Subject: Survey aircraft that needs no runway

Hello,

We map farmland, quarries and power lines, and patrol long fences. Our multicopters land too soon, and our hand-launched planes need a clear field. We want a hybrid VTOL fixed-wing UAV: electric, rising and landing vertically, and flying on a wing in between. We expect to take 120 a year.

It must carry 1.6 kg and fly for at least 75 minutes with that load. Ready to fly it may weigh 12.5 kg at most. Our clearings allow a span of 2.7 m. For the car, no packed piece may exceed 1.7 m by 0.5 m by 0.5 m. One person should rig it in 15 minutes with pocket tools.

Our usual camera looks straight down. Its body is 110 x 62 x 40 mm, with a lens 54 mm across and 37 mm long below it. It weighs 0.5 kg, hangs from four M3 threads on a 70 x 40 mm pattern in its top, and takes 12 V. Rotor vibration must not blur its pictures. Heavier payloads will use the same four threads.

We fly in dry weather from -10 to 45 °C, often after the aircraft has stood in the sun. It should stand 3 g in flight and 3 g on landing, fully loaded. A battery fault must not bring it down. A person beside it must be able to cut the power to every motor without relying on the autopilot.

This is a mid-priced working tool. Cost matters, and so do spare parts after a bad landing. Your workshop and suppliers, as we understand, cover casting, sheet metal, composites, electronics, machining, woodwork, printing, and plastics forming and moulding.

Regards,
Head of flight operations

**Design reasoning**

## What the flight asks for

I set a budget of 10 kg at take-off: 8.9 kg with the 0.5 kg camera, plus 1.1 kg more payload. The pieces as designed add up to about 9.9 kg with the camera, so I size for 11 kg, or 108 N.

- **Hover:** four 456 mm rotors sweep 0.65 m². Ideal power is 108^1.5 / √(2 × 1.225 × 0.65) = 889 W. At 60% overall efficiency that is about 1.48 kW.
- **Cruise:** at 20 m/s, with a lift-to-drag ratio of 10 and 60% efficiency, 10.8 N × 20 / 0.6 = 360 W.
- **Flight load:** 3 g is 324 N. I use 185 N a wing, 370 N in all.
- **Landing:** I use 4 g. The legs take about 86% of it, or 185 N each.

## Rising without a runway, then flying for 75 minutes

| Layout | Working | Verdict |
|---|---|---|
| Multicopter of 12.5 kg, wing and tail mass spent on cells | 6.6 kg of cells × 250 Wh/kg × 80% = 1,320 Wh; / 1.79 kW = 44 min | too short |
| Front rotors that tilt | saves the 0.3 kg cruise drive; adds two thrust-carrying hinges whose jamming loses the aircraft | saving not needed |
| Four fixed lift rotors and one pusher | nothing tilts; each propeller suits one job | chosen |

The lift rotors stop in cruise. A pusher behind the tail leaves the nose to the airspeed probe. Its cost is ground clearance: the shaft is 197 mm up and the blade 190 mm long, which leaves 7 mm.

The rotors stand 850 mm apart across and 830 mm fore and aft. Their centre is at y 533 from the nose; the estimated centre of gravity is at y 523 with the camera and about y 517 with the full payload. Diagonal pairs turn alike, so hover torque cancels.

## A wing that comes apart for the car

The wing spans 2,398 mm with about 0.52 m². In one piece it would break the 1.7 m limit, so each panel slides onto a 19.9 x 17 mm carbon joiner and a 5.9 mm rear pin. A tongue and a thumb screw hold it.

At the root the joiner works alone. The moment is 140 N × 0.478 m + 45 N × 0.778 m = 102 N m. Over 362 mm³ that gives 282 MPa, roughly half of what I expect from the tube.

Formed skins grow more than carbon when hot. They are fast to the spars at root and boom; farther out, ribs and tip slide on the spar.

## Booms that unplug

Fixed booms would make each panel too wide to pack. Each arm therefore has a keyed spigot, an M33 x 1 collar and a three-pole plug. The key engages before the contacts. An O-ring locks the collar.

The main spar passes through the 30 mm boom. Its hole reaches 13 mm above the boom's axis and leaves only a strip about 15 mm wide at the crown, so a 1.5 mm strap, 56 mm long, bridges it.

## Skins at 120 aircraft a year

| Option | For | Against |
|---|---|---|
| Carbon sandwich lay-up | about 1 kg lighter, by estimate | hand work and cure for 1,680 skins a year |
| Injection moulding | quick, repeatable | large tools for 120 sets |
| Vacuum-formed PC-ABS | short cycle, cheap spares | heavier; needs frames and laps |

The mass limit allows the third. Four hollow tools, an upper and a lower for each wing, make all ten wing and aileron skins.

| Pieces | Material | Process and what it asks |
|---|---|---|
| Shells, hatch, cover, wing skins | PC-ABS, 1.15 and 1 mm | formed, routed; no undercuts, rounded trailing edges at the root fillets |
| Seam strips, coamings, pods, fins, tailplane | PA12 | sintered; hollows need powder outlets |
| Frames, ribs, webs | plywood, 3 and 2 mm | laser; tabs and slots set positions |
| Root ribs, bay covers | 5052-H32 | laser |
| Boom joints, firewall, spinner | 6061-T6 | turned, holes drilled in jigs |
| Legs | 7075-T6, 5 mm | laser, two bends of 35 mm inside radius |
| Spars, arms, longerons | carbon tube and rod | bought to length |

## Motors and servos against their work

| Axis | Needed | Available |
|---|---|---|
| Lift rotor | 27 N; 222 W ideal / 0.7 = 317 W; at 503 rad/s (80 Hz), 0.63 N m; about 0.66 on the front pair, which carries 52% | 0.65 N m continuous, 1.3 peak; 45 N |
| Pusher | 10.8 N × 20 m/s / 0.7 = 309 W; at 618 rad/s (80% of the 254 mm pitch a turn), 0.50 N m | 0.6 N m continuous |
| Aileron | 16 N × 14 mm = 0.22 N m; about 0.15 at the servo | 0.3 N m |
| Elevator | 32 N, 10 mm off the shaft = 0.32 N m | 0.3 × 16 / 9.5 = 0.51 N m |

Each motor drives its propeller directly and has its own two ball bearings. The whole tailplane turns on an 8 mm 7075 shaft in two plain bushes. At the shaft's screw hole, 2,450 N mm over 23 mm³ gives about 105 MPa. The servo's inner hole, at 9.5 mm, works a 16 mm crank. This reduces speed and stiffens the tail against flutter.

## Landing on two legs and a fin

The ventral fin is the third foot. At a leg's outer screw, 185 N × 154 mm over 98 mm³ gives 291 MPa; 7075-T6 yields near 470. The strip bends to a strain of 5 / 75 = 6.7%. That is close to what this temper stands, so the grain runs along the leg and the edges are dressed.

## Power meant to survive a battery fault

Two bought 12-cell packs of 8.5 Ah give 45.6 × 17 = 775 Wh. They lie side by side, well forward to balance the tail. Hover draws 32 A and one pack gives 85 A. The main switch opens both packs' protection boards directly.

Power runs through a board in the fuselage, 14 AWG pairs and floating root connectors to two controllers in each wing. Their fins stand in the airflow. Phase wires run inside the booms; the pusher's run along the tail cone. Autopilot, radio, servos and camera are bought.

The camera hangs on four 3 N/mm gel mounts. With its plate it rides at about 24 Hz, while the rotors hover at about 80 Hz.

## Building and mending

1. Slot and bond the fuselage frames.
2. Fit them, the tail block and the elevator linkage in the left shell; close with the right.
3. Thread ribs and booms on the spars, lay the wires and close the skins.
4. Bond the boom joints and pods; dowels and lugs hold the motors upright.
5. Paint, then fit legs, electronics, motors and propellers.

Arms, wings and tailplane halves come off for packing. Covers open the avionics, controllers and servos. Legs unscrew.

## The brief, line by line

| Target | Verdict |
|---|---|
| 1.6 kg payload | Met on thrust: 180 N, 1.67 times the weight. Not met on continuous torque: 0.66 N m against 0.65 at the front motors, which must be changed; their heat in hover is then to be tested |
| 12.5 kg | Expected: about 11 kg estimated; to be confirmed by weighing, with wires, adhesive, paint and the tail's balance weight |
| 2.7 m span | Met: 2,398 mm |
| Packed size | Met: the fuselage is largest, 1,520 x 425 x 355 mm with the pusher's blades level |
| 75 minutes | To be tested: (80% of 775 Wh, less 49 Wh for 2 min of hover) / 360 W = 95 min |
| Rigging in 15 minutes | To be tested; needs two hex keys, and a third if the camera travels apart |
| Camera fit | Met: four M3 holes on 70 x 40 mm, a 12 V supply, a 115 x 67 mm opening for the body and a 60 mm port in the belly. Heavier payloads share the holes; the gel mounts' strength under 1.6 kg at 3 g isn't shown yet |
| Sharp pictures | To be tested |
| -10 to 45 °C | To be tested, above all the bonds in hot sun |
| 3 g in flight | To be tested; joiner sized at 370 N |
| 3 g on landing | To be tested; legs sized at 4 g, bonds unproven |
| Battery fault | Not met for a burning cell: the packs lie 0.2 mm apart and need a fire barrier between them. Electrical fault to be tested: the faulty pack's protection must cut it off; the other then gives 85 A against 32 A in hover, with half the energy |
| Motor cut-off | Not met safely: latching switch on the nose, reached from ahead between the front rotors |
| 120 a year | Not shown: the processes suit it, but machine and assembly hours have to be worked out |
| Cost | Not costed; prices of pieces and bought parts are needed before release |
| Spare parts | Partly met: legs, arms, wings and tailplane halves come off; the ventral fin is bonded and must become a screwed part |

These are the weak spots, and all of them stay open:

- At full payload the aircraft is 1 kg over my own budget, and the front lift motors hover slightly above their continuous torque. A stronger pair, rated for that load at 45 °C, has to be chosen.
- The tailplane has no balance weight. Its flutter margin rests on the linkage, and play could allow a small buzz. The first aircraft's speed range is opened in steps, and worn clevises are changed. Before that, both halves must be balanced by a weight ahead of the shaft, sized once they are weighed; it moves the centre of gravity aft, which has to be worked out again.
- The pusher's 7 mm clearance suits flight only; it must not run on the ground. The autopilot must therefore lock its throttle until the aircraft has climbed to a height set in flight tests, and again before the descent to land; this lock isn't set up yet. A blade that stops upright can still strike stones or stubble, so a means to park it level must be added.
- The main switch is only about 125 mm clear of the nearest rotor disc. Hands must come from ahead, between the discs. The switch must move to a wing tip, over 400 mm outboard of the discs; its line then needs a secure plug of its own at the root, as a break there could stop every motor in flight.
- There is no rudder. Yaw in cruise relies on the fins and ailerons. Whether they suffice in gusts must be worked out; if not, the upper fin needs a rudder.

The model that follows still has the switch on the nose and an unbalanced tailplane. We will not release the aircraft to your crews until both are put right and the other open points are closed.

design.py (build123d, millimetres) builds the pieces and their assembly, and ends with product, the parts list, where each made piece names the folder of its shop programs. Part 1 of 4:

FILE: design.py
import math
from bisect import bisect
from functools import cache
from itertools import accumulate

from build123d import *


# x to port, y aft from the nose, z up from the ground. Of a pair of copies the first is on the left (port) side.
SPAN, LENGTH, HEIGHT = 2398, 1520, 355
WALL, SKIN = 1.15, 1
BOND, HALF_JOINT = 0.15, 0.08  # bond line under the fuselage's skin; half the one between the halves of a shell
INSIDE, WEB_INSIDE = SKIN + 0.19, SKIN + 0.24  # where pieces bonded into a wing begin; the long webs have a thicker bond line
SEAM, PLAY = 0.3, 0.2  # half the gap round a cover, play in a cut or sintered hole
PLY, RIB = 3, 2
GLUE_FIT, SLIP_FIT = 0.1, 0.05  # off the diameter of a turned shank
M3_CLEAR, M4_CLEAR, PILOT = 3.4, 4.5, 1.7
BELOW, ABOVE = (Align.CENTER, Align.CENTER, Align.MAX), (Align.CENTER, Align.CENTER, Align.MIN)

# ---- Fuselage. Rows: y, half width, belly, back, height of the chine, waist above and below the chine
POD = [(0, 0, 206, 206, 206, 0), (4, 9, 200, 212, 206, 0), (16, 20, 195, 220, 206, 0), (50, 41, 190, 241, 207, 0.01),
       (126, 74, 182, 280, 209, 0.04), (226, 96, 173, 319, 212, 0.07), (346, 106, 166, 347, 214, 0.08),
       (466, 105, 162, HEIGHT - 1, 215, 0.08), (566, 99, 160, 344, 213, 0.08), (686, 85, 160, 320, 210, 0.09),
       (836, 64, 162, 280, 206, 0.09), (996, 42, 165, 248, 202, 0.09), (1156, 29, 171, 229, 199, 0.05),
       (1306, 24, 174, 221, 197, 0), (1380, 22.5, 174.5, 219.5, 197, 0), (1432, 22, 175, 219, 197, 0)]
TAIL_END, THRUST_Z = POD[-1][0], POD[-1][4]
LINED = WALL + BOND  # where pieces bonded into the shell begin
# Fin rows: z, leading edge, trailing edge, thickness
FIN = [(208, 1205, 1412, 12), (228, 1245, 1405, 11), (245, 1276, 1400, 10), (262, 1300, 1399, 9), (280, 1322, 1401, 8),
       (298, 1344, 1411, 7), (310, 1364, 1423, 6), (317, 1390, 1431, 5)]
VENTRAL = [(0, 1350, 1441, 7), (35, 1308, 1424, 8), (60, 1270, 1411, 9), (82, 1234, 1399, 10), (106, 1178, 1385, 11),
           (133, 1103, 1375, 12), (156, 1005, 1375, 12), (182, 905, 1378, 12)]
FIN_WALL, PEG_D, FIN_PEG_Y, VENTRAL_PEG_Y = 1, 4.5, (1280, 1340), (1100, 1220)
VENT_D, FIN_VENT_Y, VENTRAL_VENT_Y = 3, (1265, 1295, 1350), (1080, 1160, 1235)  # each chamber of a fin breathes into the tail cone
KEEL = Pos(0, 1200, 100) * Rot(23, 0, 0)
HATCH_Z, HATCH_END, HATCH_R = 274, 578, 18
HATCH_STUD = (568, 317)  # y and z of the two studs
SPINE, SPINE_LONG, SPINE_R = Pos(0, 668, 280) * Rot(-8.8, 0, 0), 340, 9  # the plane of the spine cover's seam
SPINE_SCREWS = [(686, 288), (839, 260), (993, 238)]  # y and z
COAMING, LAP, COAMING_NOSE, COAMING_SPLIT = 1.6, 7, 104, 340  # the ledge under both covers: thickness, width each side of the seam
LENS_Y, LENS_PORT, LENS_SILL = 463, 60, 166  # camera port in the belly
PITOT_Z, PITOT_D, PITOT_Y, MAST_TIP, HOSE_Y = 259, 4, (22, 77), 68, 85
PUCK_Y, PUCK_D, PUCK_H, PUCK_LEAD, PUCK_HOLE = 621, 54, 11, 656, 10  # the lead's hole passes its plug
STRIP_W, STRIP_T = 22, 1  # strips that lap the shells' seam from inside
FORMER_W, FORMER_T, GUIDE, GUIDE_DROP = 4, 2, (4.8, 6.4), 0.7  # rings in the tail cone, and the pushrod's guide in the first
LONGERON_D, LONGERON_Y, LONGERON_Z = 3, (640, 1311), {"upper": (228, 205), "lower": (176, 182)}  # carbon rods along the tail's skin

# Frames: y of the front face, top (None: a full ring), windows (x, z, width, height), slots for tabs (x, z)
FLOOR_Z, DECK_Z, TAB, TAB_X = 196, 234, 20, 30
FRAMES = {"nose": (172, 246, [(50, 220, 38, 24)], [(TAB_X, FLOOR_Z)]),
          "battery": (420, 246, [(0, 216, 70, 22), (54, 216, 24, 22), (0, 180, 70, 16)], [(TAB_X, FLOOR_Z), (TAB_X, DECK_Z)]),
          "spar": (530.2, DECK_Z, [(0, 186, 110, 26)], []),
          "wing": (636, None, [(0, 272, 96, 56), (0, 216, 130, 22), (0, 179, 64, 18)], [(TAB_X, FLOOR_Z), (TAB_X, DECK_Z)]),
          "tail": (1024, None, [(0, 218, 40, 26), (0, 182, 30, 14)], [(0, FLOOR_Z)])}
FLOOR_W, DECK_W, TRAY_W = (144, 164), 152, (124, 60)
TRAY_WINDOWS = [(0, 665, 80, 28), (-20, 820, 32, 72), (-14, 892, 26, 52), (0, 970, 36, 80)]  # x, y, width, length
TRAY_EARS = (835, 925)  # beside the elevator's servo the tray reaches both shells and is bonded to them
CHEEK_X, CHEEK_Z, CHEEK_H = 72.5, (FLOOR_Z + DECK_Z) / 2, DECK_Z - FLOOR_Z  # two panels hang the frames from the wing's sleeves
PACK, PACK_Y, STRAP_Y, STRAP_W = (66, 190, 60), 270.5, (235, 325), 20  # two 12-cell packs, far enough forward to balance the tail
PACK_STOP = (120, 12)  # behind the packs
CAMERA, LENS_D, LENS_L = (110, 62, 40), 54, 37
DAMPER_D, DAMPER_H, DAMPER_GRID, CAMERA_GRID, PLATE_T = 10, 15, (132, 46), (70, 40), 2  # gel mounts of 3 N/mm: the camera rides at 24 Hz, the rotors turn at 80
BOARD_T, BOARD_R, STANDOFF_H, STUD_L, VOLTS = 1.6, 3, 8, 8, 45.6
POWER_SIZE, POWER_GRID, POWER_Y = (126, 54), (118, 46), 530  # power board
XT90, XT60 = (11, 4.5, 21, 10, 15), (7.2, 3.5, 15.5, 8, 13)  # AMASS plugs: pitch, pin, length, width, height
PACK_PLUGS, LOAD_PLUGS = [(13, -21, 180), (-13, -21, 0)], [(44, -17, 0), (-44, -17, 0), (0, 19, 0)]  # x, y, turn; unturned, plus is toward +x
AUTOPILOT_LEAD, SERVO_RAIL_LEAD, CAMERA_LEAD, VH_PITCH = (30, 21), (-30, 20), (15, 21), 3.96  # the sockets of its three low rails
PILOT_SIZE, PILOT_Y, FOAM_T = (44, 84, 16), 732, 4  # autopilot on its foam
PORT_X, PORT_Y, PORT_DEPTH, PLUG_GRIP = 13, (-30, -18, -6, 6, 18, 30), 4, 0.04  # its two rows of sockets
PLUGS = {"GH": (8, 4, 7), "XH4": (12.3, 5.7, 7.5), "XH5": (14.8, 5.7, 7.5), "VH": (8, 8.5, 10.5), "JR": (8, 2.6, 14)}  # JST and servo plugs
PORTS = {"left wing": "XH5", "supply": "XH4", "airspeed": "GH", "antenna": "GH", "elevator": "JR", "radio": "GH",
         "right wing": "XH5", "servo rail": "VH", "arming": "GH", "camera": "GH", "pusher": "GH", "receiver": "GH"}
PACK_PORT = Pos(0, 15 - PACK[1] / 2, PACK[2] - PORT_DEPTH)  # where the main switch plugs into a pack's protection board
RADIO, RADIO_AT = (28, 52, 11), (20, 812)
RECEIVER, RECEIVER_AT = (18, 32, 7), (-38, 732)
CRUISE_ESC, COOLER_Y, COOLER_Z, COOLER_SIZE = (32, 70, 13), 735, 162, (42, 90)  # the pusher's controller, on a cover in the belly
COOLER_PORT, COOLER_SILL, COOLER_LAP = 110, 165, (80, 124)
SINK_H, SINK_PITCH, SINK_RIM = 5, 4, 4  # the controllers' fins stand in the airflow, through windows in their covers
AIRSPEED, AIRSPEED_AT = (24, 16, 9), (14, 230)  # on the nose frame
SWITCH_D, SWITCH_L, SWITCH_Y, SWITCH_Z = 12, 16, (118, 146), 228  # main and arming switch, on the port side of the nose and outside the rotors
SWITCH_PITCH, SWITCH_NUT, SWITCH_SEAT = 0.75, (14, 2), (20, 4.5)  # M12 x 0.75; the nut bears on a flat seat, this wide and this far under the skin

LEG_Y, LEG_T, LEG_W = 380, 5, (28, 14)
LEG_R = 7 * LEG_T  # inside both bends, which lie across the sheet's grain: the hard temper cracks in tighter ones
LEG_RUN, LEG_TURN = (42, 136, 35), (74, 18)  # three straights and the two bends between them
LEG_HOLES, LEG_BOSS, LEG_K = (9, 27), 14, 0.5
LEG = Pos(28, LEG_Y, 160) * Rot(0, -20, 0)  # the inner end of the leg's top face
BEAM_W, BEAM_HALF = 30, 72

# ---- Wing. Its frame has the origin at the root's leading edge, x along the span and y along the chord
ROOT, INCIDENCE = (118, 429, 217), 3.2
WING = Pos(ROOT) * Rot(-INCIDENCE, 0, 0)
PANEL, ROOT_CHORD, TIP_CHORD, SWEEP = 942, 272, 175, 57
THICK, CAMBER, EDGE = 0.13, 0.035, 0.8  # parts of the chord; half the trailing edge
# Rows: span, leading edge, trailing edge, rise, swell of the thickness
TIP = [(PANEL, SWEEP, SWEEP + TIP_CHORD, 0, 1), (980, 61, 230, 2, 1), (1012, 72, 231, 7, 0.95), (1040, 97, 237, 14, 0.85),
       (1061, 137, 246, 21, 0.8), (1074, 190, 254, 27, 0.8), (SPAN / 2 - ROOT[0], 244, 262, 30, 0.9)]
ROOT_R, ROOT_OVERHANG = 1500, 26  # seen from above, the joint to the fuselage is an arc; the skins reach past the root rib to meet it
# The fillets at the roots of wing and tailplane are formed in the shells. Rows: place round the section, as for foil_point; width on the fuselage
ROOT_FILLETS = {"wing": [(-1, 6), (-0.6, 7), (0, 14), (0.5, 18), (1, 6)], "tail": [(-1, 5), (-0.5, 5), (0, 10), (0.5, 5), (1, 5)]}
FILLET_END_R, FILLET_DRAFT, FILLET_DIVE = 2, 0.1, 0.12  # behind the trailing edge; parts of the width by which it leans at its top and runs out at its foot
ROOT_LIP, SHOULDER_REACH, SHOULDER_FOOT, SHOULDER_WALL = 2, 0.8, 1.5, 1.5  # the shoulder is bonded inside the fillet and shows in its window
SHOULDER_BACK = 1  # its foot stands so far back from the formed corner behind the window's lip
SPAR, REAR_SPAR = (90, 5), (200, 6)  # y and z of the two tubes
SPAR_TUBE, REAR_TUBE, TIP_TUBE = (22, 20), (8, 6), (14, 12)  # outside and bore
OUTER_TUBE, JOINER_TUBE, REAR_PIN = (19.9, 18), (19.9, 17), (5.9, 0)  # bought ground to size, to slide in those bores
SPAR_END, OUTER_SPAR, TIP_SPAR, REAR_END, REAR_IN = 400, (280, 675), (615, 940), 330, 60
JOINER_IN = OUTER_SPAR[0] - 0.5  # the outer spars shut the joiner in
WING_PLUG, PLUG_SIZE, PLUG_FLANGE = (150, 8), (38, 11), (42, 15, 1.5)  # y and z on the root
PLUG_MOUTH, PLUG_FLOAT, PLUG_RECESS = (35, 8), 0.5, 3.2
TONGUE_AT, TONGUE, TONGUE_HEAD = (45, -3), (13, 12, 6), (4, 24)  # it reaches from the root into the shoulder
BOLT_X, BOLT_SEAT, BOLT_L, BOLT_PORT, WAVE_T = -8, -9.5, 12, 9.5, 0.5  # the thumb screw that pins it from below, and its spring washer
NOSE_LAP, NOSE_T = 0.04, 0.9  # strip behind the leading edge's seam: part of the chord, wall
AILERON_IN, HINGE_Y, HINGE_GAP, HINGE_RELIEF, THROW = 418, 200, 0.4, 6.5, 20
TAPE_W, TAPE_T, WEB_Y = 12, 0.3, 192
TIP_SPIGOT = 14
BAY_AT, BAY_SIZE = (205, 146), (140, 64)  # controller bay in the lower skin
SERVO_AT, SERVO_BAY_AT, SERVO_BAY_SIZE = (470, 150), (485.5, 142), (61, 62)
COVER_T, LEDGE, COVER_R = 1.2, 7, 5
ESC, ESC_X, ESC_Y = (58, 24, 10), 16, 12.3
JUNCTION_SIZE, JUNCTION_X, JUNCTION_PITCH, SPACER_H = (36, 46), -43, 36, 3
JUNCTION_PADS, WIRE_PITCH = 14, 5  # its two rows of wire pads, each side of its middle
SERVO, SERVO_X, SERVO_Y, SERVO_LUG, SERVO_ARM = (30, 30, 10), 19, -8, 19, 14  # case, its middle, lug holes, arm
HORN_DROP, HORN_FOOT, LINK_T, LINK_HOLE, CLEVIS_L, CLEVIS_W = 6.5, (210, 222), 2, 2.1, 15, 6  # linkage under the wing

# ---- Booms
BOOM_X, BOOM_Z, BOOM_D, BOOM_BORE, ARM_BORE = 425, 215, 30, 27, 28
BOOM_SPAN, BOOM_RIB = BOOM_X - ROOT[0], (BOOM_D + GLUE_FIT + RIB) / 2
BOOM_Y, ROTOR_Y, BOOM_PORTS, BOOM_PORT_D = (426, 696), (118, 948), (484, 582), 12
RIBS = {"bay": 110, "inner boom": BOOM_SPAN - BOOM_RIB, "outer boom": BOOM_SPAN + BOOM_RIB, "aileron": AILERON_IN - 2, "servo": 545,
        "outer": OUTER_SPAR[1] - RIB / 2, "tip": 800}
NOSE_STRIPS = {"inner": (RIB + 0.1, RIBS["inner boom"] + RIB / 2), "middle": (RIBS["outer boom"] - RIB / 2, RIBS["outer"] - 0.1),
               "outer": (RIBS["outer"] + 0.1, PANEL - TIP_SPIGOT - PLAY)}
DOUBLER_L, DOUBLER_T, DOUBLER_ARC = 56, 1.5, 58  # bridges the main spar's hole in the boom
CUFF = [(435, 16.2, 16.1), (441, 18, 16.2), (448, 23, 16.4), (457, 26, 16.8), (470, 23, 17.7), (483, 19.5, 18.7)]  # y, half width, top
CUFF_UNDER = 16.1
CUFF_EDGE = [(-23, 449), (-3, 483), (4, 483), (24.5, 449)]  # seen from above, it ends on the upper skin in blunt edges along these lines
CAP_Y, CAP_R, CAP_FILLET, CAP_EDGE = (568, 686), (18.8, 16), 6, 0.9
COLLAR_D, COLLAR_L, THREAD_D, THREAD_P, THREAD_L = 36, 28, 33, 1, 14  # M33 x 1
RING_D, RING_CORD, RING_GROOVE, RING_SEAT = 31, 1.5, (1, 3), 3.5  # an O-ring, squeezed 20% by the collar's mouth, locks it
SOCKET_BORE, SOCKET_SHANK, FLANGE_D, FLANGE_T = 22, 22, 31.6, 4  # the inside of the joint
NOSE_L, NOSE_BORE, SPIGOT_SHANK, SPIGOT_BORE, SPIGOT_LAND = 18, 18, 30, 25, 9
PHASE_PLUG, PHASE_SOCKET, PHASE_STOPS = (-4, 8), (-18.2, -4.2), (16, 18)  # both halves along the joint, and the bores of the shoulders behind them
# Three dowels and a lug keep the motor upright and the contacts in line: boom to socket, socket to spigot, spigot to arm, arm to pod
KEY_D, KEYWAY, KEYWAY_R, NOTCH_L = 3, 3.05, 12.5, 4
KEY_L, KEY_R, KEY_Z = 5, 12.3, -14.5  # the key in the spigot's nose finds its way 9 mm before the contacts meet
PIN_L, PIN_R, BOOM_PIN_Z, ARM_PIN_Z = 6, 14.9, -6, FLANGE_T + NOTCH_L / 2
NACELLE = [(-50, 15, -15, 15, 0), (-40, 15.5, -15, 15.5, 0), (-28, 19, -15, 20, 1), (-15, 24, -15, 29, 2), (0, 26, -15, 32, 2),
           (15, 25, -15, 29, 1), (28, 22, -14.5, 19, -1), (42, 17, -13.5, 10, -2), (54, 11, -11, 3, -3), (61, 3, -6, -2, -4)]
NACELLE_WALL, NACELLE_PLUG, DECK_TOP, SEAT_D, SEAT_T = 1.4, 25, 19, 42, 1.5
MOTOR_D, MOTOR_H, MOTOR_PCD, PROP_PITCH, LEAD_R = 53, 25, 25, 12, 15  # four M3 on 25; two M3 at 12 on a 4 mm pilot
HUB_H, PROP_PLATE_D, LEAD_NOTCH, LEAD_NOTCH_Y = 6, 22, 11, 27  # the motor's leads go into the pod through a notch behind the seat
DECK_T, LIMITER_D, LIMITER_HEAD = 3, 5, (8, 1)  # metal sleeves carry the screws' clamp through the pod's deck
ROTOR_ANGLES = (39, 139, 125, 29)
# Blade rows: radius, leading edge, its height, chord, angle, thickness
LIFT_BLADE = [(6, 10, 3, 20, 0, 4.5), (28, 10, 5, 22, 10, 4.5), (55, 13, 6, 37, 21, 4), (82, 15, 6, 43, 18, 3.5), (125, 13, 5, 39, 13, 3),
              (172, 10, 4, 29, 10, 2.2), (210, 6, 3, 19, 8, 1.5), (228, 2, 3, 9, 7, 1)]
PUSH_BLADE = [(5, 7, 6, 14, 10, 7), (22, 7, 8, 15, 25, 7), (45, 10, 12, 26, 38, 5.5), (75, 13, 12, 32, 28, 4), (115, 12, 10, 29, 20, 3),
              (160, 8, 8, 20, 15, 2), (190, 2, 6, 8, 12, 1)]

# ---- Tail. Rows: x, leading edge, trailing edge, thickness
TAILPLANE = [(12, 1250, 1416, 22), (28, 1268, 1417, 15), (48, 1283, 1417, 12.5), (75, 1293, 1417, 11.5), (110, 1298, 1417, 11),
             (200, 1306, 1416, 10.5), (290, 1314, 1416, 10), (320, 1320, 1416, 9), (340, 1335, 1419, 7.5), (352, 1362, 1422, 5), (358, 1400, 1424, 3)]
# The tailplane is all-moving: both halves sit on one shaft, close to their centre of pressure, and work as the elevator
TAIL_ROOT, TAIL_GAP, TAIL_EDGE, ELEVATOR_Y = 28, 0.5, 0.5, 1334  # the flat of the root's fillet, the gap to it, half the trailing edge, the shaft
SHAFT_D, SHAFT_FLAT, SHAFT_L, FLAT_X = 8, 3, 180, 31
TAIL_SCREW_X, TAIL_SCREW_Z = 40, 4.6
TAIL_WALL, TAIL_WEB_Y, POWDER_HOLES, POWDER_D = 1, 1372, (1305, 1355, 1383), 4.5  # the inside of a half
TAIL_BUSH, TAIL_BLOCK_Y, TAIL_SLEEVE = (10, 8.05, 10), (1312, 1394), (13, 45)  # outside, bore, length; the block and its sleeve
CRANK_HUB, CRANK_T = 14, 8
CRANK_ARM, INNER_HOLE = 16, 9.5  # the pushrod runs from the inner hole of the servo's arm to a longer crank, which holds the tailplane stiffly against flutter
ELEVATOR_SWING = math.degrees(math.asin(CRANK_ARM / INNER_HOLE * math.sin(math.radians(THROW))))  # of the servo, for the full throw
ELEVATOR_SERVO = Pos(0, 885, FLOOR_Z + PLY + 7)
FIREWALL_L, FIREWALL_BORE, FIREWALL_WEB, FIREWALL_SCREW, FIREWALL_ANGLES = 15, 31.5, 3, 8, (65, -65)
TAIL_RING, TAIL_RING_L, FIREWALL_RIM = (41.3, 39), 26, (41.2, 2)  # a ring bonded into the cone's end seats the firewall and its screws
FIREWALL_HOLES = (10, 9)  # for the shaft's end and for the leads
CRUISE_D, CRUISE_H, CRUISE_SHAFT, CRUISE_LEAD_R = 42, 37, 29, 11.2
SPINNER_D, SPINNER_WALL, SPINNER_TIP, SPINNER_SLOT = 38, 1.5, 1, (18, 22)
BACKPLATE_T, BACKPLATE_RIM, PUSH_HUB, PUSH_HUB_D, PUSH_BORE = 9, 1.5, 10, 20, 6.05
BACKPLATE_STEP = (SPINNER_D - 2 * SPINNER_WALL - GLUE_FIT, 6.5)  # it centres the spinner and takes its two screws
SPINNER_SCREW_Z, SPINNER_SCREW_L, M2_CLEAR, M2_SINK = 3.5, 6, 2.2, 4.5  # ISO 10642, flush in the skirt
SPINNER_L = LENGTH - TAIL_END - CRUISE_H - BACKPLATE_RIM
PUSHER_ANGLE = 33


# ---------------------------------------------------------------- curves and outer bodies
def through(rows, x):
    """The row at x, on smooth curves through the given rows."""
    steps = [b[0] - a[0] for a, b in zip(rows, rows[1:])]
    rates = [[(v - u) / h for u, v in zip(a, b)] for a, b, h in zip(rows, rows[1:], steps)]
    inner = [[(p * k + q * h) / (h + k) for p, q in zip(a, b)] for a, b, h, k in zip(rates, rates[1:], steps, steps[1:])]
    slopes = [rates[0], *inner, rates[-1]]
    k = min(max(bisect([r[0] for r in rows], x) - 1, 0), len(steps) - 1)
    h, t = steps[k], (x - rows[k][0]) / steps[k]
    return [(1 + 2 * t) * (1 - t) ** 2 * a + t * (1 - t) ** 2 * h * p + t * t * (3 - 2 * t) * b + t * t * (t - 1) * h * q
            for a, b, p, q in zip(rows[k], rows[k + 1], slopes[k], slopes[k + 1])]


def spread(a, b, count, power=1):
    """count + 1 values from a to b; a power over 1 crowds them toward a."""
    return [a + (b - a) * (k / count) ** power for k in range(count + 1)]


def outline(points, *corners):
    """A spline through the points, closed by straight lines over the corners."""
    curve = Edge.make_spline([Vector(p) for p in points], parameters=list(range(len(points))))
    return Wire([curve, *Wire.make_polygon([points[-1], *corners, points[0]], close=False).edges()])


def slab(x=(-1300, 1300), y=(-100, 1600), z=(-100, 400)):
    return Solid.make_box(x[1] - x[0], y[1] - y[0], z[1] - z[0], Plane((x[0], y[0], z[0])))


def crosswise(d, y, z, start, end):
    """A round body along x."""
    return Solid.make_cylinder(d / 2, end - start, Plane((start, y, z), z_dir=(1, 0, 0)))


def half_section(*points):
    """The section of a round piece, from (radius, z) corners."""
    return Face(Wire.make_polygon([(r, 0, z) for r, z in points]))


def spot(place, *point):
    return (place * Pos(*point)).position


def flipped(v):
    return Vector(-v.X, v.Y, v.Z)


def across(place, even="y"):
    """The place on the other side of the aircraft, for a piece that is symmetric (or mirrored) along its own axis `even`."""
    p = Plane(place)
    return Location(Plane(flipped(p.origin), flipped(p.x_dir) * (-1 if even == "x" else 1), flipped(p.z_dir) * (-1 if even == "z" else 1)))


def both(*places, even="y"):
    """All the places on the left side, then all on the right."""
    return [*places, *(across(p, even) for p in places)]


def grid(x, y):
    return [Pos(i * x / 2, j * y / 2) for j in (-1, 1) for i in (1, -1)]


def opposite(left):
    """The right-hand piece of a left-hand one."""
    with BuildPart() as part:
        add(left)
        mirror(about=Plane.YZ, mode=Mode.REPLACE)
    return part.part


@cache
def pod_row(y):
    return through([(math.sqrt(r[0]), *r[1:]) for r in POD], math.sqrt(y))


def pod_point(y, angle, inset=0):
    """The fuselage's skin at station y; angle: degrees up from the port chine."""
    if inset:
        out = pod_normal(y, angle)
        return pod_point(y, angle) - Vector(out.X, 0, out.Z) * (inset / (out.X ** 2 + out.Z ** 2))
    _, half, belly, back, chine, waist = pod_row(y)
    c, s = math.cos(math.radians(angle)), math.sin(math.radians(angle))
    full = 2 + 0.6 * math.sin(math.pi / 2 * min(max((1400 - y) / 550, 0), 1)) ** 2 * (s > 0)
    reach = (abs(c) ** full + abs(s) ** full) ** (-1 / full)
    rise = reach * s * (back - chine if s > 0 else chine - belly)
    return Vector(half * reach * c * (1 - waist * (1 - math.exp(-(rise / half / 0.3) ** 2))), y, chine + rise)


def pod_normal(y, angle):
    along, up = pod_point(y + 0.1, angle) - pod_point(y - 0.1, angle), pod_point(y, angle + 0.5) - pod_point(y, angle - 0.5)
    return along.cross(up).normalized()


def pod_angle(y, z, inset=0):
    low, high = -90, 90
    while high - low > 0.001:
        middle = (low + high) / 2
        low, high = (middle, high) if pod_point(y, middle, inset).Z < z else (low, middle)
    return low


def on_pod(y, angle):
    """A place on the skin, with z pointing out of it."""
    out = pod_normal(y, angle)
    return Location(Plane(pod_point(y, angle), Vector(0, 1, 0).cross(out), out))


@cache
def pod_body(start, end, low, high, inset=0):
    """The fuselage between two stations and two angles, closed by a chord."""
    angles = spread(low, high, round((high - low) / 5))
    steps = max(round((end ** 0.5 - start ** 0.5) / 0.5), 6)
    return Solid.make_loft([outline([pod_point(v * v, a, inset) for a in angles]) for v in spread(start ** 0.5, end ** 0.5, steps)])


def foil(s):
    """Half the thickness of a unit section, at s * s of its chord."""
    return 5 * (0.2969 * s - 0.126 * s ** 2 - 0.3516 * s ** 4 + 0.2843 * s ** 6 - 0.1036 * s ** 8)


def foil_point(s, lead, trail, thickness, camber=0, edge=EDGE):
    """s runs from 1 at the trailing edge over the top to 0 at the nose, and underneath to -1."""
    return lead + (trail - lead) * s * s, math.copysign(thickness * foil(abs(s)) + edge * s * s, s) + 4 * camber * s * s * (1 - s * s)


def fin_body(rows, heights, inset=0):
    """With an inset it is the hollow, which leaves both edges solid."""
    def section(z):
        _, lead, trail, thickness = through(rows, z)
        side = [foil_point(s, lead, trail, thickness) for s in (spread(0.85, 0.2, 8) if inset else spread(1, 0, 12))]
        side = [Vector(x - inset, y, z) for y, x in side]
        other = [flipped(p) for p in side[::-1] if p.X]
        if inset:
            return Wire([Edge.make_spline(side), Edge.make_line(side[-1], other[0]), Edge.make_spline(other), Edge.make_line(other[-1], side[0])])
        return outline(side + other)
    return Solid.make_loft([section(z) for z in heights])


def panel_row(span):
    lead = SWEEP * span / PANEL
    return span, lead, lead + ROOT_CHORD + (TIP_CHORD - ROOT_CHORD) * span / PANEL, 0, 1


def wing_point(row, s, inset=0):
    span, lead, trail, rise, swell = row
    before, here, after = (Vector(span, *foil_point(v, lead, trail, (trail - lead) * THICK * swell, (trail - lead) * CAMBER)) for v in (s - 1e-4, s, s + 1e-4))
    way = (after - before).normalized()
    return here + Vector(0, way.Z * inset, rise - way.Y * inset)


def wing_z(span, y, side, inset=0):
    """Height of the upper (side 1) or lower (-1) skin."""
    row = panel_row(span)
    return wing_point(row, side * math.sqrt(min(max((y - row[1]) / (row[2] - row[1]), 0), 1))).Z - side * inset


def lining(s):
    """Where ribs and tips begin. Their bond line is thicker along the flats, where the formed skin is least even."""
    return INSIDE + (0.17 if s > 0 else 0.08) * math.exp(-((abs(s) - 0.6) / 0.22) ** 4)


def wing_body(rows, inset=lambda s: 0, reach=1):
    """Whole sections through the rows, cut off at `reach` of the chord."""
    return Solid.make_loft([outline([wing_point(r, s, inset(s)) for s in spread(reach ** 0.5, -reach ** 0.5, 28)]) for r in rows], len(rows) == 2)


def wing_half(side, start, end, inset=0, past=0, bays=1):
    """What lies above (side 1) or below the chord plane; past: it runs on so far beyond that plane."""
    def section(row):
        points = [wing_point(row, side * s, inset) for s in spread(0, 1, 18)]
        skirt = [(row[0], points[-1].Y + past / 8, -side * past), (row[0], points[0].Y - past / 8, -side * past)]
        return outline(points, *(skirt if past else [(row[0], row[2], 0)]))
    return Solid.make_loft([section(panel_row(x)) for x in spread(start, end, bays)], True)


def under_wing(span, y):
    """A place on the flat of the lower skin, with z pointing into the wing."""
    def at(dx, dy):
        return Vector(span + dx, y + dy, wing_z(span + dx, y + dy, -1))
    along = at(30, 0) - at(-30, 0)
    return Location(Plane(at(0, 0), along, along.cross(at(0, 25) - at(0, -25))))


def root_land(name, y):
    """The x at which the root's fillet ends, in a flat that faces the wing or the tailplane."""
    return TAIL_ROOT if name == "tail" else ROOT[0] - ROOT_R + math.sqrt((ROOT_R - PLAY) ** 2 - (y - ROOT[1]) ** 2)


def root_rim(name, s):
    """A point of the section on that flat, and the way out of the section there. Its trailing edge is thickened, so that it can be formed."""
    def at(s):
        if name == "tail":
            y, z = foil_point(s, *through(TAILPLANE, TAIL_ROOT)[1:], edge=TAIL_EDGE)
            return Vector(0, y, THRUST_Z + z + math.copysign((FILLET_END_R - TAIL_EDGE) * s ** 24, s))
        _, y, z = wing_point(panel_row(root_land(name, ROOT[1] + ROOT_CHORD * s * s) - ROOT[0]), s)
        return Vector(0, *on_root(y, z + math.copysign((FILLET_END_R - EDGE) * s ** 24, s)))
    way = (at(s + 1e-4) - at(s - 1e-4)).normalized()
    return at(s), Vector(0, -way.Z, way.Y)


@cache
def root_fillet(name, inset=0):
    """The left root: a hollow curve all round the section, from its flat down into the fuselage's side."""
    def side(p):
        return pod_point(p.Y, pod_angle(p.Y, p.Z, inset), inset).X
    stations = [(*root_rim(name, s), through(ROOT_FILLETS[name], s)[1]) for s in (0.93 * math.sin(a * math.pi / 2) + 0.07 * a for a in spread(1, -1, 64))]
    (top, up, end), (bottom, down, _) = stations[0], stations[-1]
    for angle in spread(math.atan2(down.Z, down.Y), math.atan2(up.Z, up.Y), 4)[1:-1]:
        out = Vector(0, math.cos(angle), math.sin(angle))
        stations.append(((top + bottom) / 2 + out * FILLET_END_R, out, end))

    def point(t, rim, out, wide):
        """t runs from 0 at the flat to 1 at the foot."""
        rim -= out * inset
        p = rim + out * (wide + inset) * t * (FILLET_DRAFT + (1 - FILLET_DRAFT) * max(t, 0))
        high, dive = root_land(name, rim.Y) - side(rim), FILLET_DIVE * wide
        return Vector(side(p) + (1 - t) * (dive + (high - dive) * abs(1 - t)), p.Y, p.Z)

    rows = [[point(t, *station) for station in stations] for t in spread(-0.125, 1.25, 11)]
    run = [0, *accumulate((b - a).length for a, b in zip(rows[4], rows[4][1:] + rows[4][:1]))]

    def ring(points):
        return Wire([Edge.make_spline(points, periodic=True, parameters=run)])
    faces = Shell.make_loft([ring(row) for row in rows]).faces()
    for row, x in ((rows[0], ROOT[0] + 10), (rows[-1], 5)):
        flat = ring([Vector(x, p.Y, p.Z) for p in row])
        faces += [*Shell.make_loft([ring(row), flat], True).faces(), Face(flat)]
    return Solid(Shell(faces)).fix() & (slab(x=(0, TAIL_ROOT - inset)) if name == "tail" else
                                        Solid.make_cylinder(ROOT_R - PLAY - inset, HEIGHT, Plane((ROOT[0] - ROOT_R, ROOT[1], 0))))


def root_window(inset):
    """The front of the wing's section at the root, with a round end."""
    last = SHOULDER_REACH ** 0.5
    points = [p - out * inset for p, out in (root_rim("wing", s) for s in spread(last, -last, 36))]
    curve = Edge.make_spline(points, parameters=list(range(len(points))))
    return Face(Wire([curve, Edge.make_tangent_arc(points[-1], curve % 1, points[0])]))


def tail_body(stations, inset=0):
    def section(x, lead, trail, thickness):
        points = [foil_point(s, lead + 2.5 * inset, trail - 12 * inset, thickness - 2 * inset, edge=TAIL_EDGE) for s in spread(1, -1, 24)]
        return outline([(x, y, z) for y, z in points])
    return Solid.make_loft([section(*through(TAILPLANE, x)) for x in stations])


def nacelle_body(start, end, inset=0):
    def section(out, half, bottom, top, widest):
        ring = [(math.cos(a), math.sin(a)) for a in spread(0, 2 * math.pi, 20)[:-1]]
        points = [Vector((half - inset) * c, -out, widest + ((top - widest if s > 0 else widest - bottom) - inset) * s) for s, c in ring]
        return Wire([Edge.make_spline(points, periodic=True, parameters=list(range(21)))])
    return Solid.make_loft([section(*through(NACELLE, d)) for d in spread(end, start, 28, 1.15)])


def blade_body(rows):
    """A blade along x that lifts toward z when it turns anticlockwise."""
    def section(radius, lead, height, chord, angle, thickness):
        place = Pos(radius, lead, height) * Rot(angle, 0, 0)
        points = [foil_point(s, 0, -chord, thickness, 0.03 * chord, 0.25) for s in spread(1, -1, 14)]
        return outline([spot(place, 0, y, z) for y, z in points])
    return Solid.make_loft([section(*through(rows, r)) for r in spread(rows[0][0], rows[-1][0], 16)])


# ---------------------------------------------------------------- places that follow from the sizes
STUD = on_pod(HATCH_STUD[0], pod_angle(*HATCH_STUD))
SPINE_STUDS = [on_pod(y, pod_angle(y, z)) for y, z in SPINE_SCREWS]
FIREWALL_STUDS = [Pos(0, TAIL_END - FIREWALL_SCREW, THRUST_Z) * Rot(0, 90 - a, 0) * Pos(0, 0, TAIL_RING[0] / 2) for a in FIREWALL_ANGLES]
LEG_STUDS = [LEG * Pos(x, 0, 0) for x in LEG_HOLES]
FIN_PEGS, VENTRAL_PEGS = [on_pod(y, 90) for y in FIN_PEG_Y], [on_pod(y, -90) for y in VENTRAL_PEG_Y]
VENTS = [on_pod(y, 90) for y in FIN_VENT_Y] + [on_pod(y, -90) for y in VENTRAL_VENT_Y]
PUCK = on_pod(PUCK_Y, 90) * Pos(0, 0, 1.5)
MAIN_SWITCH, ARMING_SWITCH = SWITCHES = [on_pod(y, pod_angle(y, SWITCH_Z)) for y in SWITCH_Y]
COOLER = Pos(0, COOLER_Y, COOLER_Z + COVER_T - INSIDE)
POWER = Pos(0, POWER_Y, DECK_Z + PLY + STANDOFF_H)
PAYLOAD = Pos(0, LENS_Y, DECK_Z + PLY + DAMPER_H)
TRAY_TOP = FLOOR_Z + PLY
AUTOPILOT = Pos(0, PILOT_Y, TRAY_TOP + FOAM_T)
PACKS = [Pos(side * (PACK[0] + PLAY) / 2, PACK_Y, TRAY_TOP) for side in (1, -1)]
TAIL = Pos(0, 0, THRUST_Z)
FIREWALL = Pos(0, TAIL_END, THRUST_Z) * Rot(-90, 0, 0)  # z aft, y down
PUSHER = FIREWALL * Pos(0, 0, CRUISE_H) * Rot(0, 0, PUSHER_ANGLE)

WING_BOLT = WING * Pos(BOLT_X, TONGUE_AT[0], BOLT_SEAT) * Rot(180, 0, 0)
BAY, SERVO_BAY = under_wing(*BAY_AT), under_wing(*SERVO_BAY_AT)
HINGE_ENDS = [Vector(x, HINGE_Y, wing_z(x, HINGE_Y, 1, INSIDE + TAPE_T / 2)) for x in (AILERON_IN, PANEL)]
HINGE_WAY = (HINGE_ENDS[1] - HINGE_ENDS[0]).normalized()
AILERON_SERVO = Location(Plane(spot(under_wing(*SERVO_AT), 0, 0, SERVO[2] / 2 + 2.4), HINGE_WAY, HINGE_WAY.cross(Plane(SERVO_BAY).y_dir)))
HORN = Location(Plane(HINGE_ENDS[0] + HINGE_WAY * (AILERON_SERVO.position - HINGE_ENDS[0]).dot(HINGE_WAY), (0, 1, 0), HINGE_WAY))
HORN_PIN = (2, wing_z(SERVO_AT[0], HINGE_Y, -1) - HORN_DROP - HORN.position.Z)


def link(start, end, axis):
    """The places of a pushrod's two clevises, which face each other, and the distance of their pins."""
    way = (end - start).normalized()
    return Location(Plane(start, axis, axis.cross(way))), Location(Plane(end, axis, axis.cross(-way))), (end - start).length


*AILERON_LINK, AILERON_ROD = link(spot(AILERON_SERVO, 0, 0, -SERVO_ARM), spot(HORN, *HORN_PIN), HINGE_WAY)
*ELEVATOR_LINK, ELEVATOR_ROD = link(spot(ELEVATOR_SERVO, 0, 0, INNER_HOLE), spot(TAIL, 0, ELEVATOR_Y, CRANK_ARM), Vector(-1, 0, 0))
# Arms, in the order front left, front right, rear left, rear right. A joint's z points outward and its x up.
JOINTS = [Location(Plane((side * BOOM_X, y, BOOM_Z), (0, 0, 1), (0, way, 0))) for y, way in zip(BOOM_Y, (-1, 1)) for side in (1, -1)]
NACELLES = [Pos(side * BOOM_X, y, BOOM_Z) * Rot(0, 0, turn) for y, turn in zip(ROTOR_Y, (0, 180)) for side in (1, -1)]
MOTORS = [p * Pos(0, 0, DECK_TOP + SEAT_T) for p in NACELLES]
ROTORS = [Pos(p.position) * Rot(0, 0, a) for p, a in zip(MOTORS, ROTOR_ANGLES)]
MOTOR_HOLES = [Rot(0, 0, a) * Pos(MOTOR_PCD / 2, 0) for a in range(45, 360, 90)]
UPWARD, DOWNWARD = Rot(0, 90, 0), Rot(0, -90, 0)  # in a joint's frame
BOOM_PIN, BOOM_KEY, ARM_PIN = (Pos(0, 0, z) * way * Pos(0, 0, r) for z, way, r in ((BOOM_PIN_Z, DOWNWARD, PIN_R), (KEY_Z, UPWARD, KEY_R), (ARM_PIN_Z, DOWNWARD, PIN_R)))
ARM_LENGTHS = [abs(y - r) + NACELLE[0][0] - THREAD_L - FLANGE_T for y, r in zip(BOOM_Y, ROTOR_Y)]


def on_root(y, z):
    """y and z in the aircraft of a point on the wing's root."""
    return tuple(spot(WING, 0, y, z))[1:]


def shell_drillings():
    """Holes square to the skin: place, diameter. The firewall's screws pass the skin with their heads."""
    return [*((p * Pos(0, 0, LINED), 6.5) for p in FIREWALL_STUDS), *((p * Pos(0, 0, 4) * Rot(180, 0, 45), M4_CLEAR) for p in LEG_STUDS),
            (on_pod(HOSE_Y, 90), 11), (on_pod(PUCK_LEAD, 90), PUCK_HOLE), *((p, PEG_D + 0.5) for p in FIN_PEGS + VENTRAL_PEGS), *((p, VENT_D) for p in VENTS),
            (WING_BOLT * Pos(0, 0, 3), BOLT_PORT), (TAIL * Pos(TAIL_ROOT, ELEVATOR_Y) * Rot(0, 90, 0), TAIL_BUSH[0] + PLAY)]


def longeron_point(name, y):
    front, rear = LONGERON_Z[name]
    z, inset = front + (rear - front) * (y - LONGERON_Y[0]) / (LONGERON_Y[1] - LONGERON_Y[0]), LINED + LONGERON_D / 2
    return pod_point(y, pod_angle(y, z, inset), inset)


def longeron_notches(y):
    """The notches in a frame or ring, open toward the skin: x, z, width, height."""
    size = LONGERON_D + 2 * PLAY
    return [(p.X + size, p.Z, 3 * size, size) for p in (longeron_point(name, y) for name in LONGERON_Z)]


def side_view(y, z, radius):
    """An opening seen from the side: a rectangle with round corners in the plane x = 0."""
    with BuildSketch(Plane.YZ) as sketch:
        with Locations((sum(y) / 2, sum(z) / 2)):
            RectangleRounded(y[1] - y[0], z[1] - z[0], radius)
    return sketch.sketch


def hatch_view(gap):
    return side_view((0, HATCH_END + gap), (HATCH_Z - gap, 420), HATCH_R + gap)


def spine_view(gap):
    return side_view((-gap, SPINE_LONG + gap), (-gap, 100), SPINE_R + gap)


def lens_view():
    return side_view((LENS_Y - LENS_PORT / 2, LENS_Y + LENS_PORT / 2), (100, LENS_SILL), SPINE_R)


def cooler_view(gap=0):
    return side_view((COOLER_Y - COOLER_PORT / 2 - gap, COOLER_Y + COOLER_PORT / 2 + gap), (100, COOLER_SILL + gap), SPINE_R + gap)


# ---------------------------------------------------------------- fuselage
def with_roots(body, inset=0):
    return body + root_fillet("wing", inset) + root_fillet("tail", inset)


@cache
def fuselage_half():
    """The outside of the left half."""
    return with_roots(split(pod_body(0.3, TAIL_END, -110, 110), Plane.YZ.offset(HALF_JOINT), mode=Mode.PRIVATE))


@cache
def plain_shell():
    with BuildPart() as part:
        add(fuselage_half())
        add(with_roots(pod_body(1.6, TAIL_END + 2, -110, 110, WALL), WALL), mode=Mode.SUBTRACT)
        for opening in (hatch_view(SEAM), SPINE * spine_view(SEAM), lens_view(), cooler_view(), root_window(ROOT_LIP)):
            extrude(opening, 120, both=True, mode=Mode.SUBTRACT)
        for place, d in shell_drillings():
            with Locations(place):
                Hole(d / 2, 5)
    return part.part


def make_left_shell():
    with BuildPart() as part:
        add(plain_shell())
        with Locations(*SWITCHES):
            Hole((SWITCH_D + PLAY) / 2, 5)
    return part.part


def make_right_shell():
    return opposite(plain_shell())


def make_switch_seat():
    """Backs the curved skin behind both switches, and gives their nuts a flat face."""
    wide, deep = SWITCH_SEAT
    start, end = SWITCH_Y[0] - wide, SWITCH_Y[1] + wide
    with BuildPart() as part:
        add(slab((0, 120), SWITCH_Y, (SWITCH_Z - wide / 3, SWITCH_Z + wide / 3)) - pod_body(start, end, -90, 90, LINED + STRIP_T))
        with Locations(*SWITCHES):
            Cylinder(wide / 2, deep, align=BELOW)
        add(pod_body(start, end, -90, 90, LINED), mode=Mode.INTERSECT)
        with Locations(*SWITCHES):
            Hole((SWITCH_D + 2 * PLAY) / 2, deep + 1)
    return part.part


def seam_strip(start, end):
    with BuildPart() as part:
        add(slab((-STRIP_W / 2, STRIP_W / 2), (start, end)))
        add(pod_body(start - 2, end + 2, -180, 0, LINED), mode=Mode.INTERSECT)
        add(pod_body(start - 3, end + 3, -190, 10, LINED + STRIP_T), mode=Mode.SUBTRACT)
    return part.part


def make_front_strip():
    return seam_strip(24, LEG_Y - BEAM_W / 2 - 0.1)


def make_middle_strip():
    return seam_strip(LENS_Y + LENS_PORT / 2 + 3, FRAMES["wing"][0] - 0.1)


def make_rear_strip():
    """It also fills the belly's opening round the cruise controller's cover, and takes its screws."""
    start, end = FRAMES["wing"][0] + PLY + PLAY, FRAMES["tail"][0] - 5
    with BuildPart() as room:
        add(pod_body(start - 3, end + 3, -190, 10, LINED + STRIP_T))
        with BuildSketch(Plane(COOLER).offset(INSIDE + 1.6)):
            RectangleRounded(COOLER_SIZE[0] + 4, COOLER_SIZE[1] + 4, COVER_R + 2)
        extrude(amount=-10, mode=Mode.SUBTRACT)
    with BuildPart() as filler:
        extrude(cooler_view(-SEAM), 60, both=True)
        add(pod_body(start, COOLER_Y + COOLER_PORT, -180, 0), mode=Mode.INTERSECT)
        blunt = section(filler.part, Plane.XY.offset(COOLER_SILL - SEAM - 0.8), mode=Mode.PRIVATE)  # its sides end in an edge that can be sintered
        extrude(blunt, 10, both=True, mode=Mode.INTERSECT)
    with BuildPart() as part:
        with BuildSketch(Plane(COOLER)):
            RectangleRounded(*COOLER_LAP, 15)
        extrude(amount=15, both=True)
        add(slab((-STRIP_W / 2, STRIP_W / 2), (start, end)))
        add(pod_body(start - 2, end + 2, -180, 0, LINED), mode=Mode.INTERSECT)
        add(filler.part)
        add(room.part, mode=Mode.SUBTRACT)
        with BuildSketch(Plane(COOLER).offset(INSIDE)):
            RectangleRounded(COOLER_SIZE[0] + 2 * SEAM, COOLER_SIZE[1] + 2 * SEAM, COVER_R + SEAM)
        extrude(amount=-6, mode=Mode.SUBTRACT)
        with Locations(COOLER):
            Box(CRUISE_ESC[0] + 2, CRUISE_ESC[1] + 4, 20, mode=Mode.SUBTRACT)
            with Locations(*cover_screws(COOLER_SIZE)):
                Cylinder(2.8, 6, align=ABOVE)
                Hole(PILOT / 2, 7)
    return part.part

def make_cone_liner():
    """Laps both seams of the tail cone. Its two rings keep the cone round and take the ventral fin's pegs; the first guides the pushrod."""
    start, end = FRAMES["tail"][0] + PLY + PLAY, TAIL_BLOCK_Y[0] - PLAY
    front, rear = (p.position for p in ELEVATOR_LINK)
    guide = front + (rear - front) * (VENTRAL_PEG_Y[0] - front.Y) / (rear.Y - front.Y) - (0, 0, GUIDE_DROP)
    with BuildPart() as room:
        add(pod_body(start - 3, end + 3, -178, 178, LINED + STRIP_T))
        add([slab(x=(STRIP_W / 2, 60)), slab(x=(-60, -STRIP_W / 2))])
        for y, peg in zip(VENTRAL_PEG_Y, VENTRAL_PEGS):
            add(slab(y=(y - FORMER_T / 2, y + FORMER_T / 2)) - pod_body(y - 5, y + 5, -178, 178, LINED + FORMER_W), mode=Mode.SUBTRACT)
            with Locations(peg):
                Cylinder(PEG_D, LINED + FORMER_W + 0.5, align=BELOW, mode=Mode.SUBTRACT)
        with Locations(guide - (0, 0, GUIDE[1])):
            Box(2 * GUIDE[0], 2 * FORMER_T, 40, align=ABOVE, mode=Mode.SUBTRACT)
    with BuildPart() as part:
        add(slab(y=(start, end)))
        add(pod_body(start - 2, end + 2, -178, 178, LINED), mode=Mode.INTERSECT)
        add(room.part, mode=Mode.SUBTRACT)
        with Locations(guide):
            Box(GUIDE[0], 10, GUIDE[1], mode=Mode.SUBTRACT)
        for y in VENTRAL_PEG_Y:
            for x, z, w, h in longeron_notches(y):
                with Locations((x, y, z), (-x, y, z)):
                    Box(w, 2 * FORMER_T, h, mode=Mode.SUBTRACT)
        with Locations(*VENTRAL_PEGS, FIN_PEGS[0]):
            Hole((PEG_D + PLAY) / 2, 4)
        with Locations(*(p for p in VENTS if p.position.Y < end)):
            Hole(VENT_D / 2, 4)
    return part.part


def longeron_place(name):
    front, rear = LONGERON_Z[name]
    return Location(Plane((0, LONGERON_Y[0], front), (1, 0, 0), (0, front - rear, LONGERON_Y[1] - LONGERON_Y[0])))


def longeron(name):
    """A straight rod, sprung into the curve of the skin as it is bonded."""
    path = Edge.make_spline([spot(longeron_place(name).inverse(), *longeron_point(name, y)) for y in spread(*LONGERON_Y, 24)])
    with BuildPart() as part:
        with BuildSketch(Plane(path @ 0, z_dir=path % 0)):
            Circle(LONGERON_D / 2)
        sweep(path=path)
    return part.part


def hatch_body(inset=0):
    return pod_body(80, HATCH_END + 20, 0, 180, inset)


def spine_body(inset=0):
    return pod_body(650, 1030, 0, 180, inset)


def make_front_hatch():
    with BuildPart() as part:
        add(hatch_body())
        extrude(hatch_view(-SEAM), 120, both=True, mode=Mode.INTERSECT)
        add(hatch_body(WALL), mode=Mode.SUBTRACT)
        with Locations(*both(STUD)):
            Hole(M4_CLEAR / 2, 4)
    return part.part


def make_spine_cover():
    """Built on the plane of its seam."""
    with BuildPart() as part:
        add(SPINE.inverse() * spine_body())
        extrude(spine_view(-SEAM), 120, both=True, mode=Mode.INTERSECT)
        add(SPINE.inverse() * spine_body(WALL), mode=Mode.SUBTRACT)
        with Locations(*(SPINE.inverse() * p for p in both(*SPINE_STUDS))):
            Hole(M3_CLEAR / 2, 4)
    return part.part


def coaming(body, rim, opening, studs, d, depth):
    """The ledge under a cover's seam, with a boss and a heat-set insert under each screw."""
    with BuildPart() as part:
        add(body(LINED))
        extrude(rim, 120, both=True, mode=Mode.INTERSECT)
        extrude(opening, 120, both=True, mode=Mode.SUBTRACT)
        add(body(LINED + COAMING), mode=Mode.SUBTRACT)
        with Locations(*(p * Pos(0, 0, -LINED - 0.9) for p in studs)):
            Cylinder(d / 2 + 2.5, depth + 1, align=BELOW)
        with Locations(*studs):
            Hole((d + 1) / 2, depth + 5)
    return part.part


@cache
def hatch_coaming():
    opening = side_view((0, HATCH_END - 18), (HATCH_Z + LAP, 420), HATCH_R)
    return coaming(hatch_body, hatch_view(LAP), opening, both(STUD), 4, 6)


def make_front_coaming():
    with BuildPart() as part:
        add(hatch_coaming())
        add(slab(y=(COAMING_NOSE, COAMING_SPLIT - PLAY / 2)), mode=Mode.INTERSECT)
    return part.part


def make_rear_coaming():
    with BuildPart() as part:
        add(hatch_coaming())
        split(bisect_by=Plane.XZ.offset(-COAMING_SPLIT - PLAY / 2), keep=Keep.BOTTOM)
    return part.part


def make_spine_coaming():
    opening = side_view((LAP + 17, SPINE_LONG - 22), (LAP + 6, 100), SPINE_R)
    return coaming(spine_body, SPINE * spine_view(LAP), SPINE * opening, both(*SPINE_STUDS), 3, 4)


def make_hatch_tongue():
    """Hooks under the coaming's front."""
    with BuildPart() as part:
        add(slab((-8, 8), (130, 164), (250, 320)))
        add(hatch_body(LINED), mode=Mode.INTERSECT)
        add(slab((-9, 9), (120, 142), (250, 320)) - hatch_body(LINED + COAMING + 0.6), mode=Mode.SUBTRACT)
        add(hatch_body(LINED + COAMING + 2.6), mode=Mode.SUBTRACT)
    return part.part


def bulkhead(name):
    """A frame, lying flat; its x and y are the aircraft's x and z."""
    y, top, windows, slots = FRAMES[name]
    y = min(y, y + PLY, key=lambda v: pod_row(v)[1])
    high = pod_angle(y, top) if top else 88
    points = [pod_point(y, a, LINED) for a in spread(high, -180 - high, 48)]
    strip, cheek_tab = (0, pod_point(y, -90, LINED).Z, STRIP_W + PLAY, 3 * STRIP_T), (CHEEK_X, CHEEK_Z, PLY + PLAY, TAB + PLAY)
    crossings = {"nose": [strip], "battery": [cheek_tab], "spar": [strip, (CHEEK_X, DECK_Z, PLY + PLAY, 2 * CHEEK_H + PLAY)], "wing": [cheek_tab]}
    with BuildPart() as part:
        with BuildSketch():
            add(Face(outline([(p.X, min(p.Z, top or p.Z) if 0 < k < 48 else top or p.Z) for k, p in enumerate(points)])))
            for x, z, w, h in windows:
                with Locations(*{(x, z), (-x, z)}):
                    RectangleRounded(w, h, min(h / 2 - 1, 12), mode=Mode.SUBTRACT)
            for x, z, w, h in [(x, z + PLY / 2, TAB + PLAY, PLY + PLAY) for x, z in slots] + (crossings.get(name) or longeron_notches(y)):
                with Locations(*{(x, z), (-x, z)}):
                    Rectangle(w, h, mode=Mode.SUBTRACT)
        extrude(amount=PLY / 2, both=True)
    return part.part


def frame_place(name):
    return Pos(0, FRAMES[name][0] + PLY / 2, 0) * Rot(90, 0, 0)


def make_nose_frame():
    return bulkhead("nose")


def make_battery_frame():
    return bulkhead("battery")


def make_spar_frame():
    return bulkhead("spar")


def make_wing_frame():
    return bulkhead("wing")


def make_tail_frame():
    return bulkhead("tail")


def make_spar_cheek():
    """Both sleeves are bonded into it; its x and y are the aircraft's y and z."""
    start, end = FRAMES["battery"][0] + PLY, FRAMES["wing"][0]
    with BuildPart() as part:
        with BuildSketch():
            with Locations(((start + end) / 2, CHEEK_Z)):
                Rectangle(end - start, CHEEK_H)
                Rectangle(end - start + 2 * PLY, TAB)
            for at, size in ((SPAR, SPAR_TUBE), (REAR_SPAR, REAR_TUBE)):
                with Locations(on_root(*at)):
                    Circle((size[0] + PLAY) / 2, mode=Mode.SUBTRACT)
            with Locations(on_root(*WING_PLUG), (LENS_Y, CHEEK_Z)):
                SlotOverall(44, 14, mode=Mode.SUBTRACT)
        extrude(amount=PLY / 2, both=True)
    return part.part


def shelf(front, rear, widths):
    """A panel between two frames, with tabs into their slots."""
    start, end = FRAMES[front][0] + PLY, FRAMES[rear][0]
    with BuildSketch() as sketch:
        Polygon((widths[0] / 2, start), (widths[1] / 2, end), (-widths[1] / 2, end), (-widths[0] / 2, start), align=None)
        for name in (front, rear):
            x = FRAMES[name][3][0][0]
            with Locations(*{(side * x, FRAMES[name][0] + PLY / 2) for side in (1, -1)}):
                Rectangle(TAB, PLY)
    return sketch.sketch


def make_battery_floor():
    with BuildPart() as part:
        with BuildSketch():
            add(shelf("nose", "battery", FLOOR_W))
            with Locations(*((side * (PACK[0] + 1.5), y) for side in (1, -1) for y in STRAP_Y)):
                SlotOverall(STRAP_W + 5, 4, rotation=90, mode=Mode.SUBTRACT)
            with Locations((0, PACK_Y)):
                with GridLocations(PACK[0], 56, 2, 3):
                    RectangleRounded(40, 46, 10, mode=Mode.SUBTRACT)
        extrude(amount=PLY / 2, both=True)
    return part.part


def make_pack_stop():
    with BuildPart() as part:
        with BuildSketch():
            RectangleRounded(*PACK_STOP, 3)
        extrude(amount=PLY)
    return part.part


def make_mid_deck():
    with BuildPart() as part:
        with BuildSketch():
            add(shelf("battery", "wing", (DECK_W, DECK_W)))
            with Locations((0, LENS_Y)):
                RectangleRounded(CAMERA[0] + 5, CAMERA[1] + 5, 5, mode=Mode.SUBTRACT)
                with GridLocations(*DAMPER_GRID, 2, 2):
                    Circle(M3_CLEAR / 2, mode=Mode.SUBTRACT)
            with Locations((0, POWER_Y)):
                with GridLocations(*POWER_GRID, 2, 2):
                    Circle(M3_CLEAR / 2, mode=Mode.SUBTRACT)
            with Locations((0, POWER_Y + 64)):
                RectangleRounded(2 * CHEEK_X - 7, 56, 6, mode=Mode.SUBTRACT)
        extrude(amount=PLY / 2, both=True)
    return part.part


def make_avionics_tray():
    ear = [(pod_point(y, pod_angle(y, FLOOR_Z, LINED), LINED).X, y) for y in spread(*TRAY_EARS, 2)]
    other = [(-x, y) for x, y in ear]
    with BuildPart() as part:
        with BuildSketch():
            with BuildLine():
                ThreePointArc(*ear)
                Line(ear[-1], other[-1])
                ThreePointArc(*other[::-1])
                Line(other[0], ear[0])
            make_face()
            add(shelf("wing", "tail", TRAY_W))
            for x, y, w, h in TRAY_WINDOWS:
                with Locations((x, y)):
                    RectangleRounded(w, h, 10, mode=Mode.SUBTRACT)
        extrude(amount=PLY / 2, both=True)
    return part.part


def make_payload_plate():
    with BuildPart() as part:
        with BuildSketch():
            RectangleRounded(DAMPER_GRID[0] + 12, DAMPER_GRID[1] + 12, 6)
            for pitch in (DAMPER_GRID, CAMERA_GRID):
                with GridLocations(*pitch, 2, 2):
                    Circle(M3_CLEAR / 2, mode=Mode.SUBTRACT)
            RectangleRounded(54, 42, 8, mode=Mode.SUBTRACT)
            with GridLocations(100, 0, 2, 1):
                RectangleRounded(20, 32, 6, mode=Mode.SUBTRACT)
        extrude(amount=PLATE_T)
    return part.part


def make_autopilot_pad():
    with BuildPart() as part:
        with BuildSketch():
            RectangleRounded(*PILOT_SIZE[:2], 4)
        extrude(amount=FOAM_T)
    return part.part


def make_pitot_mast():
    with BuildPart() as part:
        with BuildSketch(Plane.XZ.offset(-MAST_TIP)):
            with Locations((0, PITOT_Z)):
                Circle(PITOT_D / 2 + 1.2)
        with BuildSketch(Plane.XZ.offset(-MAST_TIP - 40)):
            with Locations((0, PITOT_Z - 1)):
                Ellipse(11, 11.5)
        loft()
        split(bisect_by=Plane.XZ.offset(-MAST_TIP - 29))
        add(pod_body(50, 125, 0, 180, -BOND), mode=Mode.SUBTRACT)
        with Locations(Pos(0, HOSE_Y, PITOT_Z) * Rot(90, 0, 0)):
            Hole((PITOT_D + PLAY) / 2, 30)
    return part.part


def make_antenna_pad():
    with BuildPart() as part:
        with BuildSketch(Plane(PUCK)):
            Circle(PUCK_D / 2 - 9)
        extrude(amount=-8)
        add(pod_body(590, 660, 0, 180, -BOND), mode=Mode.SUBTRACT)
    return part.part


def belly_body(inset):
    return pod_body(LEG_Y - 30, LEG_Y + 30, -180, 0, inset)


def make_gear_beam():
    """Spreads the legs' load into the belly and the battery floor."""
    with BuildPart() as part:
        add(slab((-BEAM_HALF, BEAM_HALF), (LEG_Y - BEAM_W / 2, LEG_Y + BEAM_W / 2), (150, FLOOR_Z)))
        add(belly_body(LINED + 2.5) & slab(y=(LEG_Y - BEAM_W / 2 + 2, LEG_Y + BEAM_W / 2 - 2)), mode=Mode.SUBTRACT)
        with Locations(*both(*LEG_STUDS)):
            Cylinder(6, LEG_BOSS, align=ABOVE)
        add(belly_body(LINED), mode=Mode.INTERSECT)
        with Locations(*both(*LEG_STUDS)):
            Hole(2.5, LEG_BOSS + 1)
    return part.part


def make_leg_saddle():
    """Gives both legs a flat seat under the belly."""
    inner, outer = spot(LEG, -2, 0, 0), spot(LEG, LEG_RUN[0], 0, 0)
    half = [(inner.X, inner.Z), (outer.X, outer.Z), (outer.X, FLOOR_Z)]
    with BuildPart() as part:
        with BuildSketch(Plane.XZ.offset(-LEG_Y)):
            Polygon(*half, *((-x, z) for x, z in half[::-1]), align=None)
        extrude(amount=BEAM_W / 2, both=True)
        add(belly_body(-BOND), mode=Mode.SUBTRACT)
        with Locations(*both(*LEG_STUDS)):
            Hole(M4_CLEAR / 2, 10)
    return part.part


def leg_places():
    """Where each straight of the leg begins, on its top face."""
    places, outside = [Location()], LEG_R + LEG_T
    for run, turn in zip(LEG_RUN, LEG_TURN):
        places.append(places[-1] * Pos(run, 0, -outside) * Rot(0, turn, 0) * Pos(0, 0, outside))
    return places


def make_leg():
    tab, strut, foot = leg_places()
    widths = [(LEG_W[0], LEG_W[0]), LEG_W, (LEG_W[1], LEG_W[1])]
    with BuildPart() as part:
        for place, run, (wide, narrow) in zip((tab, strut, foot), LEG_RUN, widths):
            with BuildSketch(Plane(place)):
                Polygon((0, -wide / 2), (run, -narrow / 2), (run, narrow / 2), (0, wide / 2), align=None)
            extrude(amount=-LEG_T)
        for place, run, turn, width in zip((tab, strut), LEG_RUN, LEG_TURN, LEG_W):
            with BuildSketch(Plane(place * Pos(run, 0, -LEG_T / 2) * Rot(0, 90, 0))):
                Rectangle(LEG_T, width)
            revolve(axis=Axis(spot(place, run, 0, -LEG_R - LEG_T), (0, 1, 0)), revolution_arc=turn)
        with Locations(*((x, 0) for x in LEG_HOLES)):
            Hole(M4_CLEAR / 2, LEG_T + 1)
    return part.part


FOOT = LEG * leg_places()[-1] * Pos(LEG_RUN[-1], 0, -LEG_T / 2)
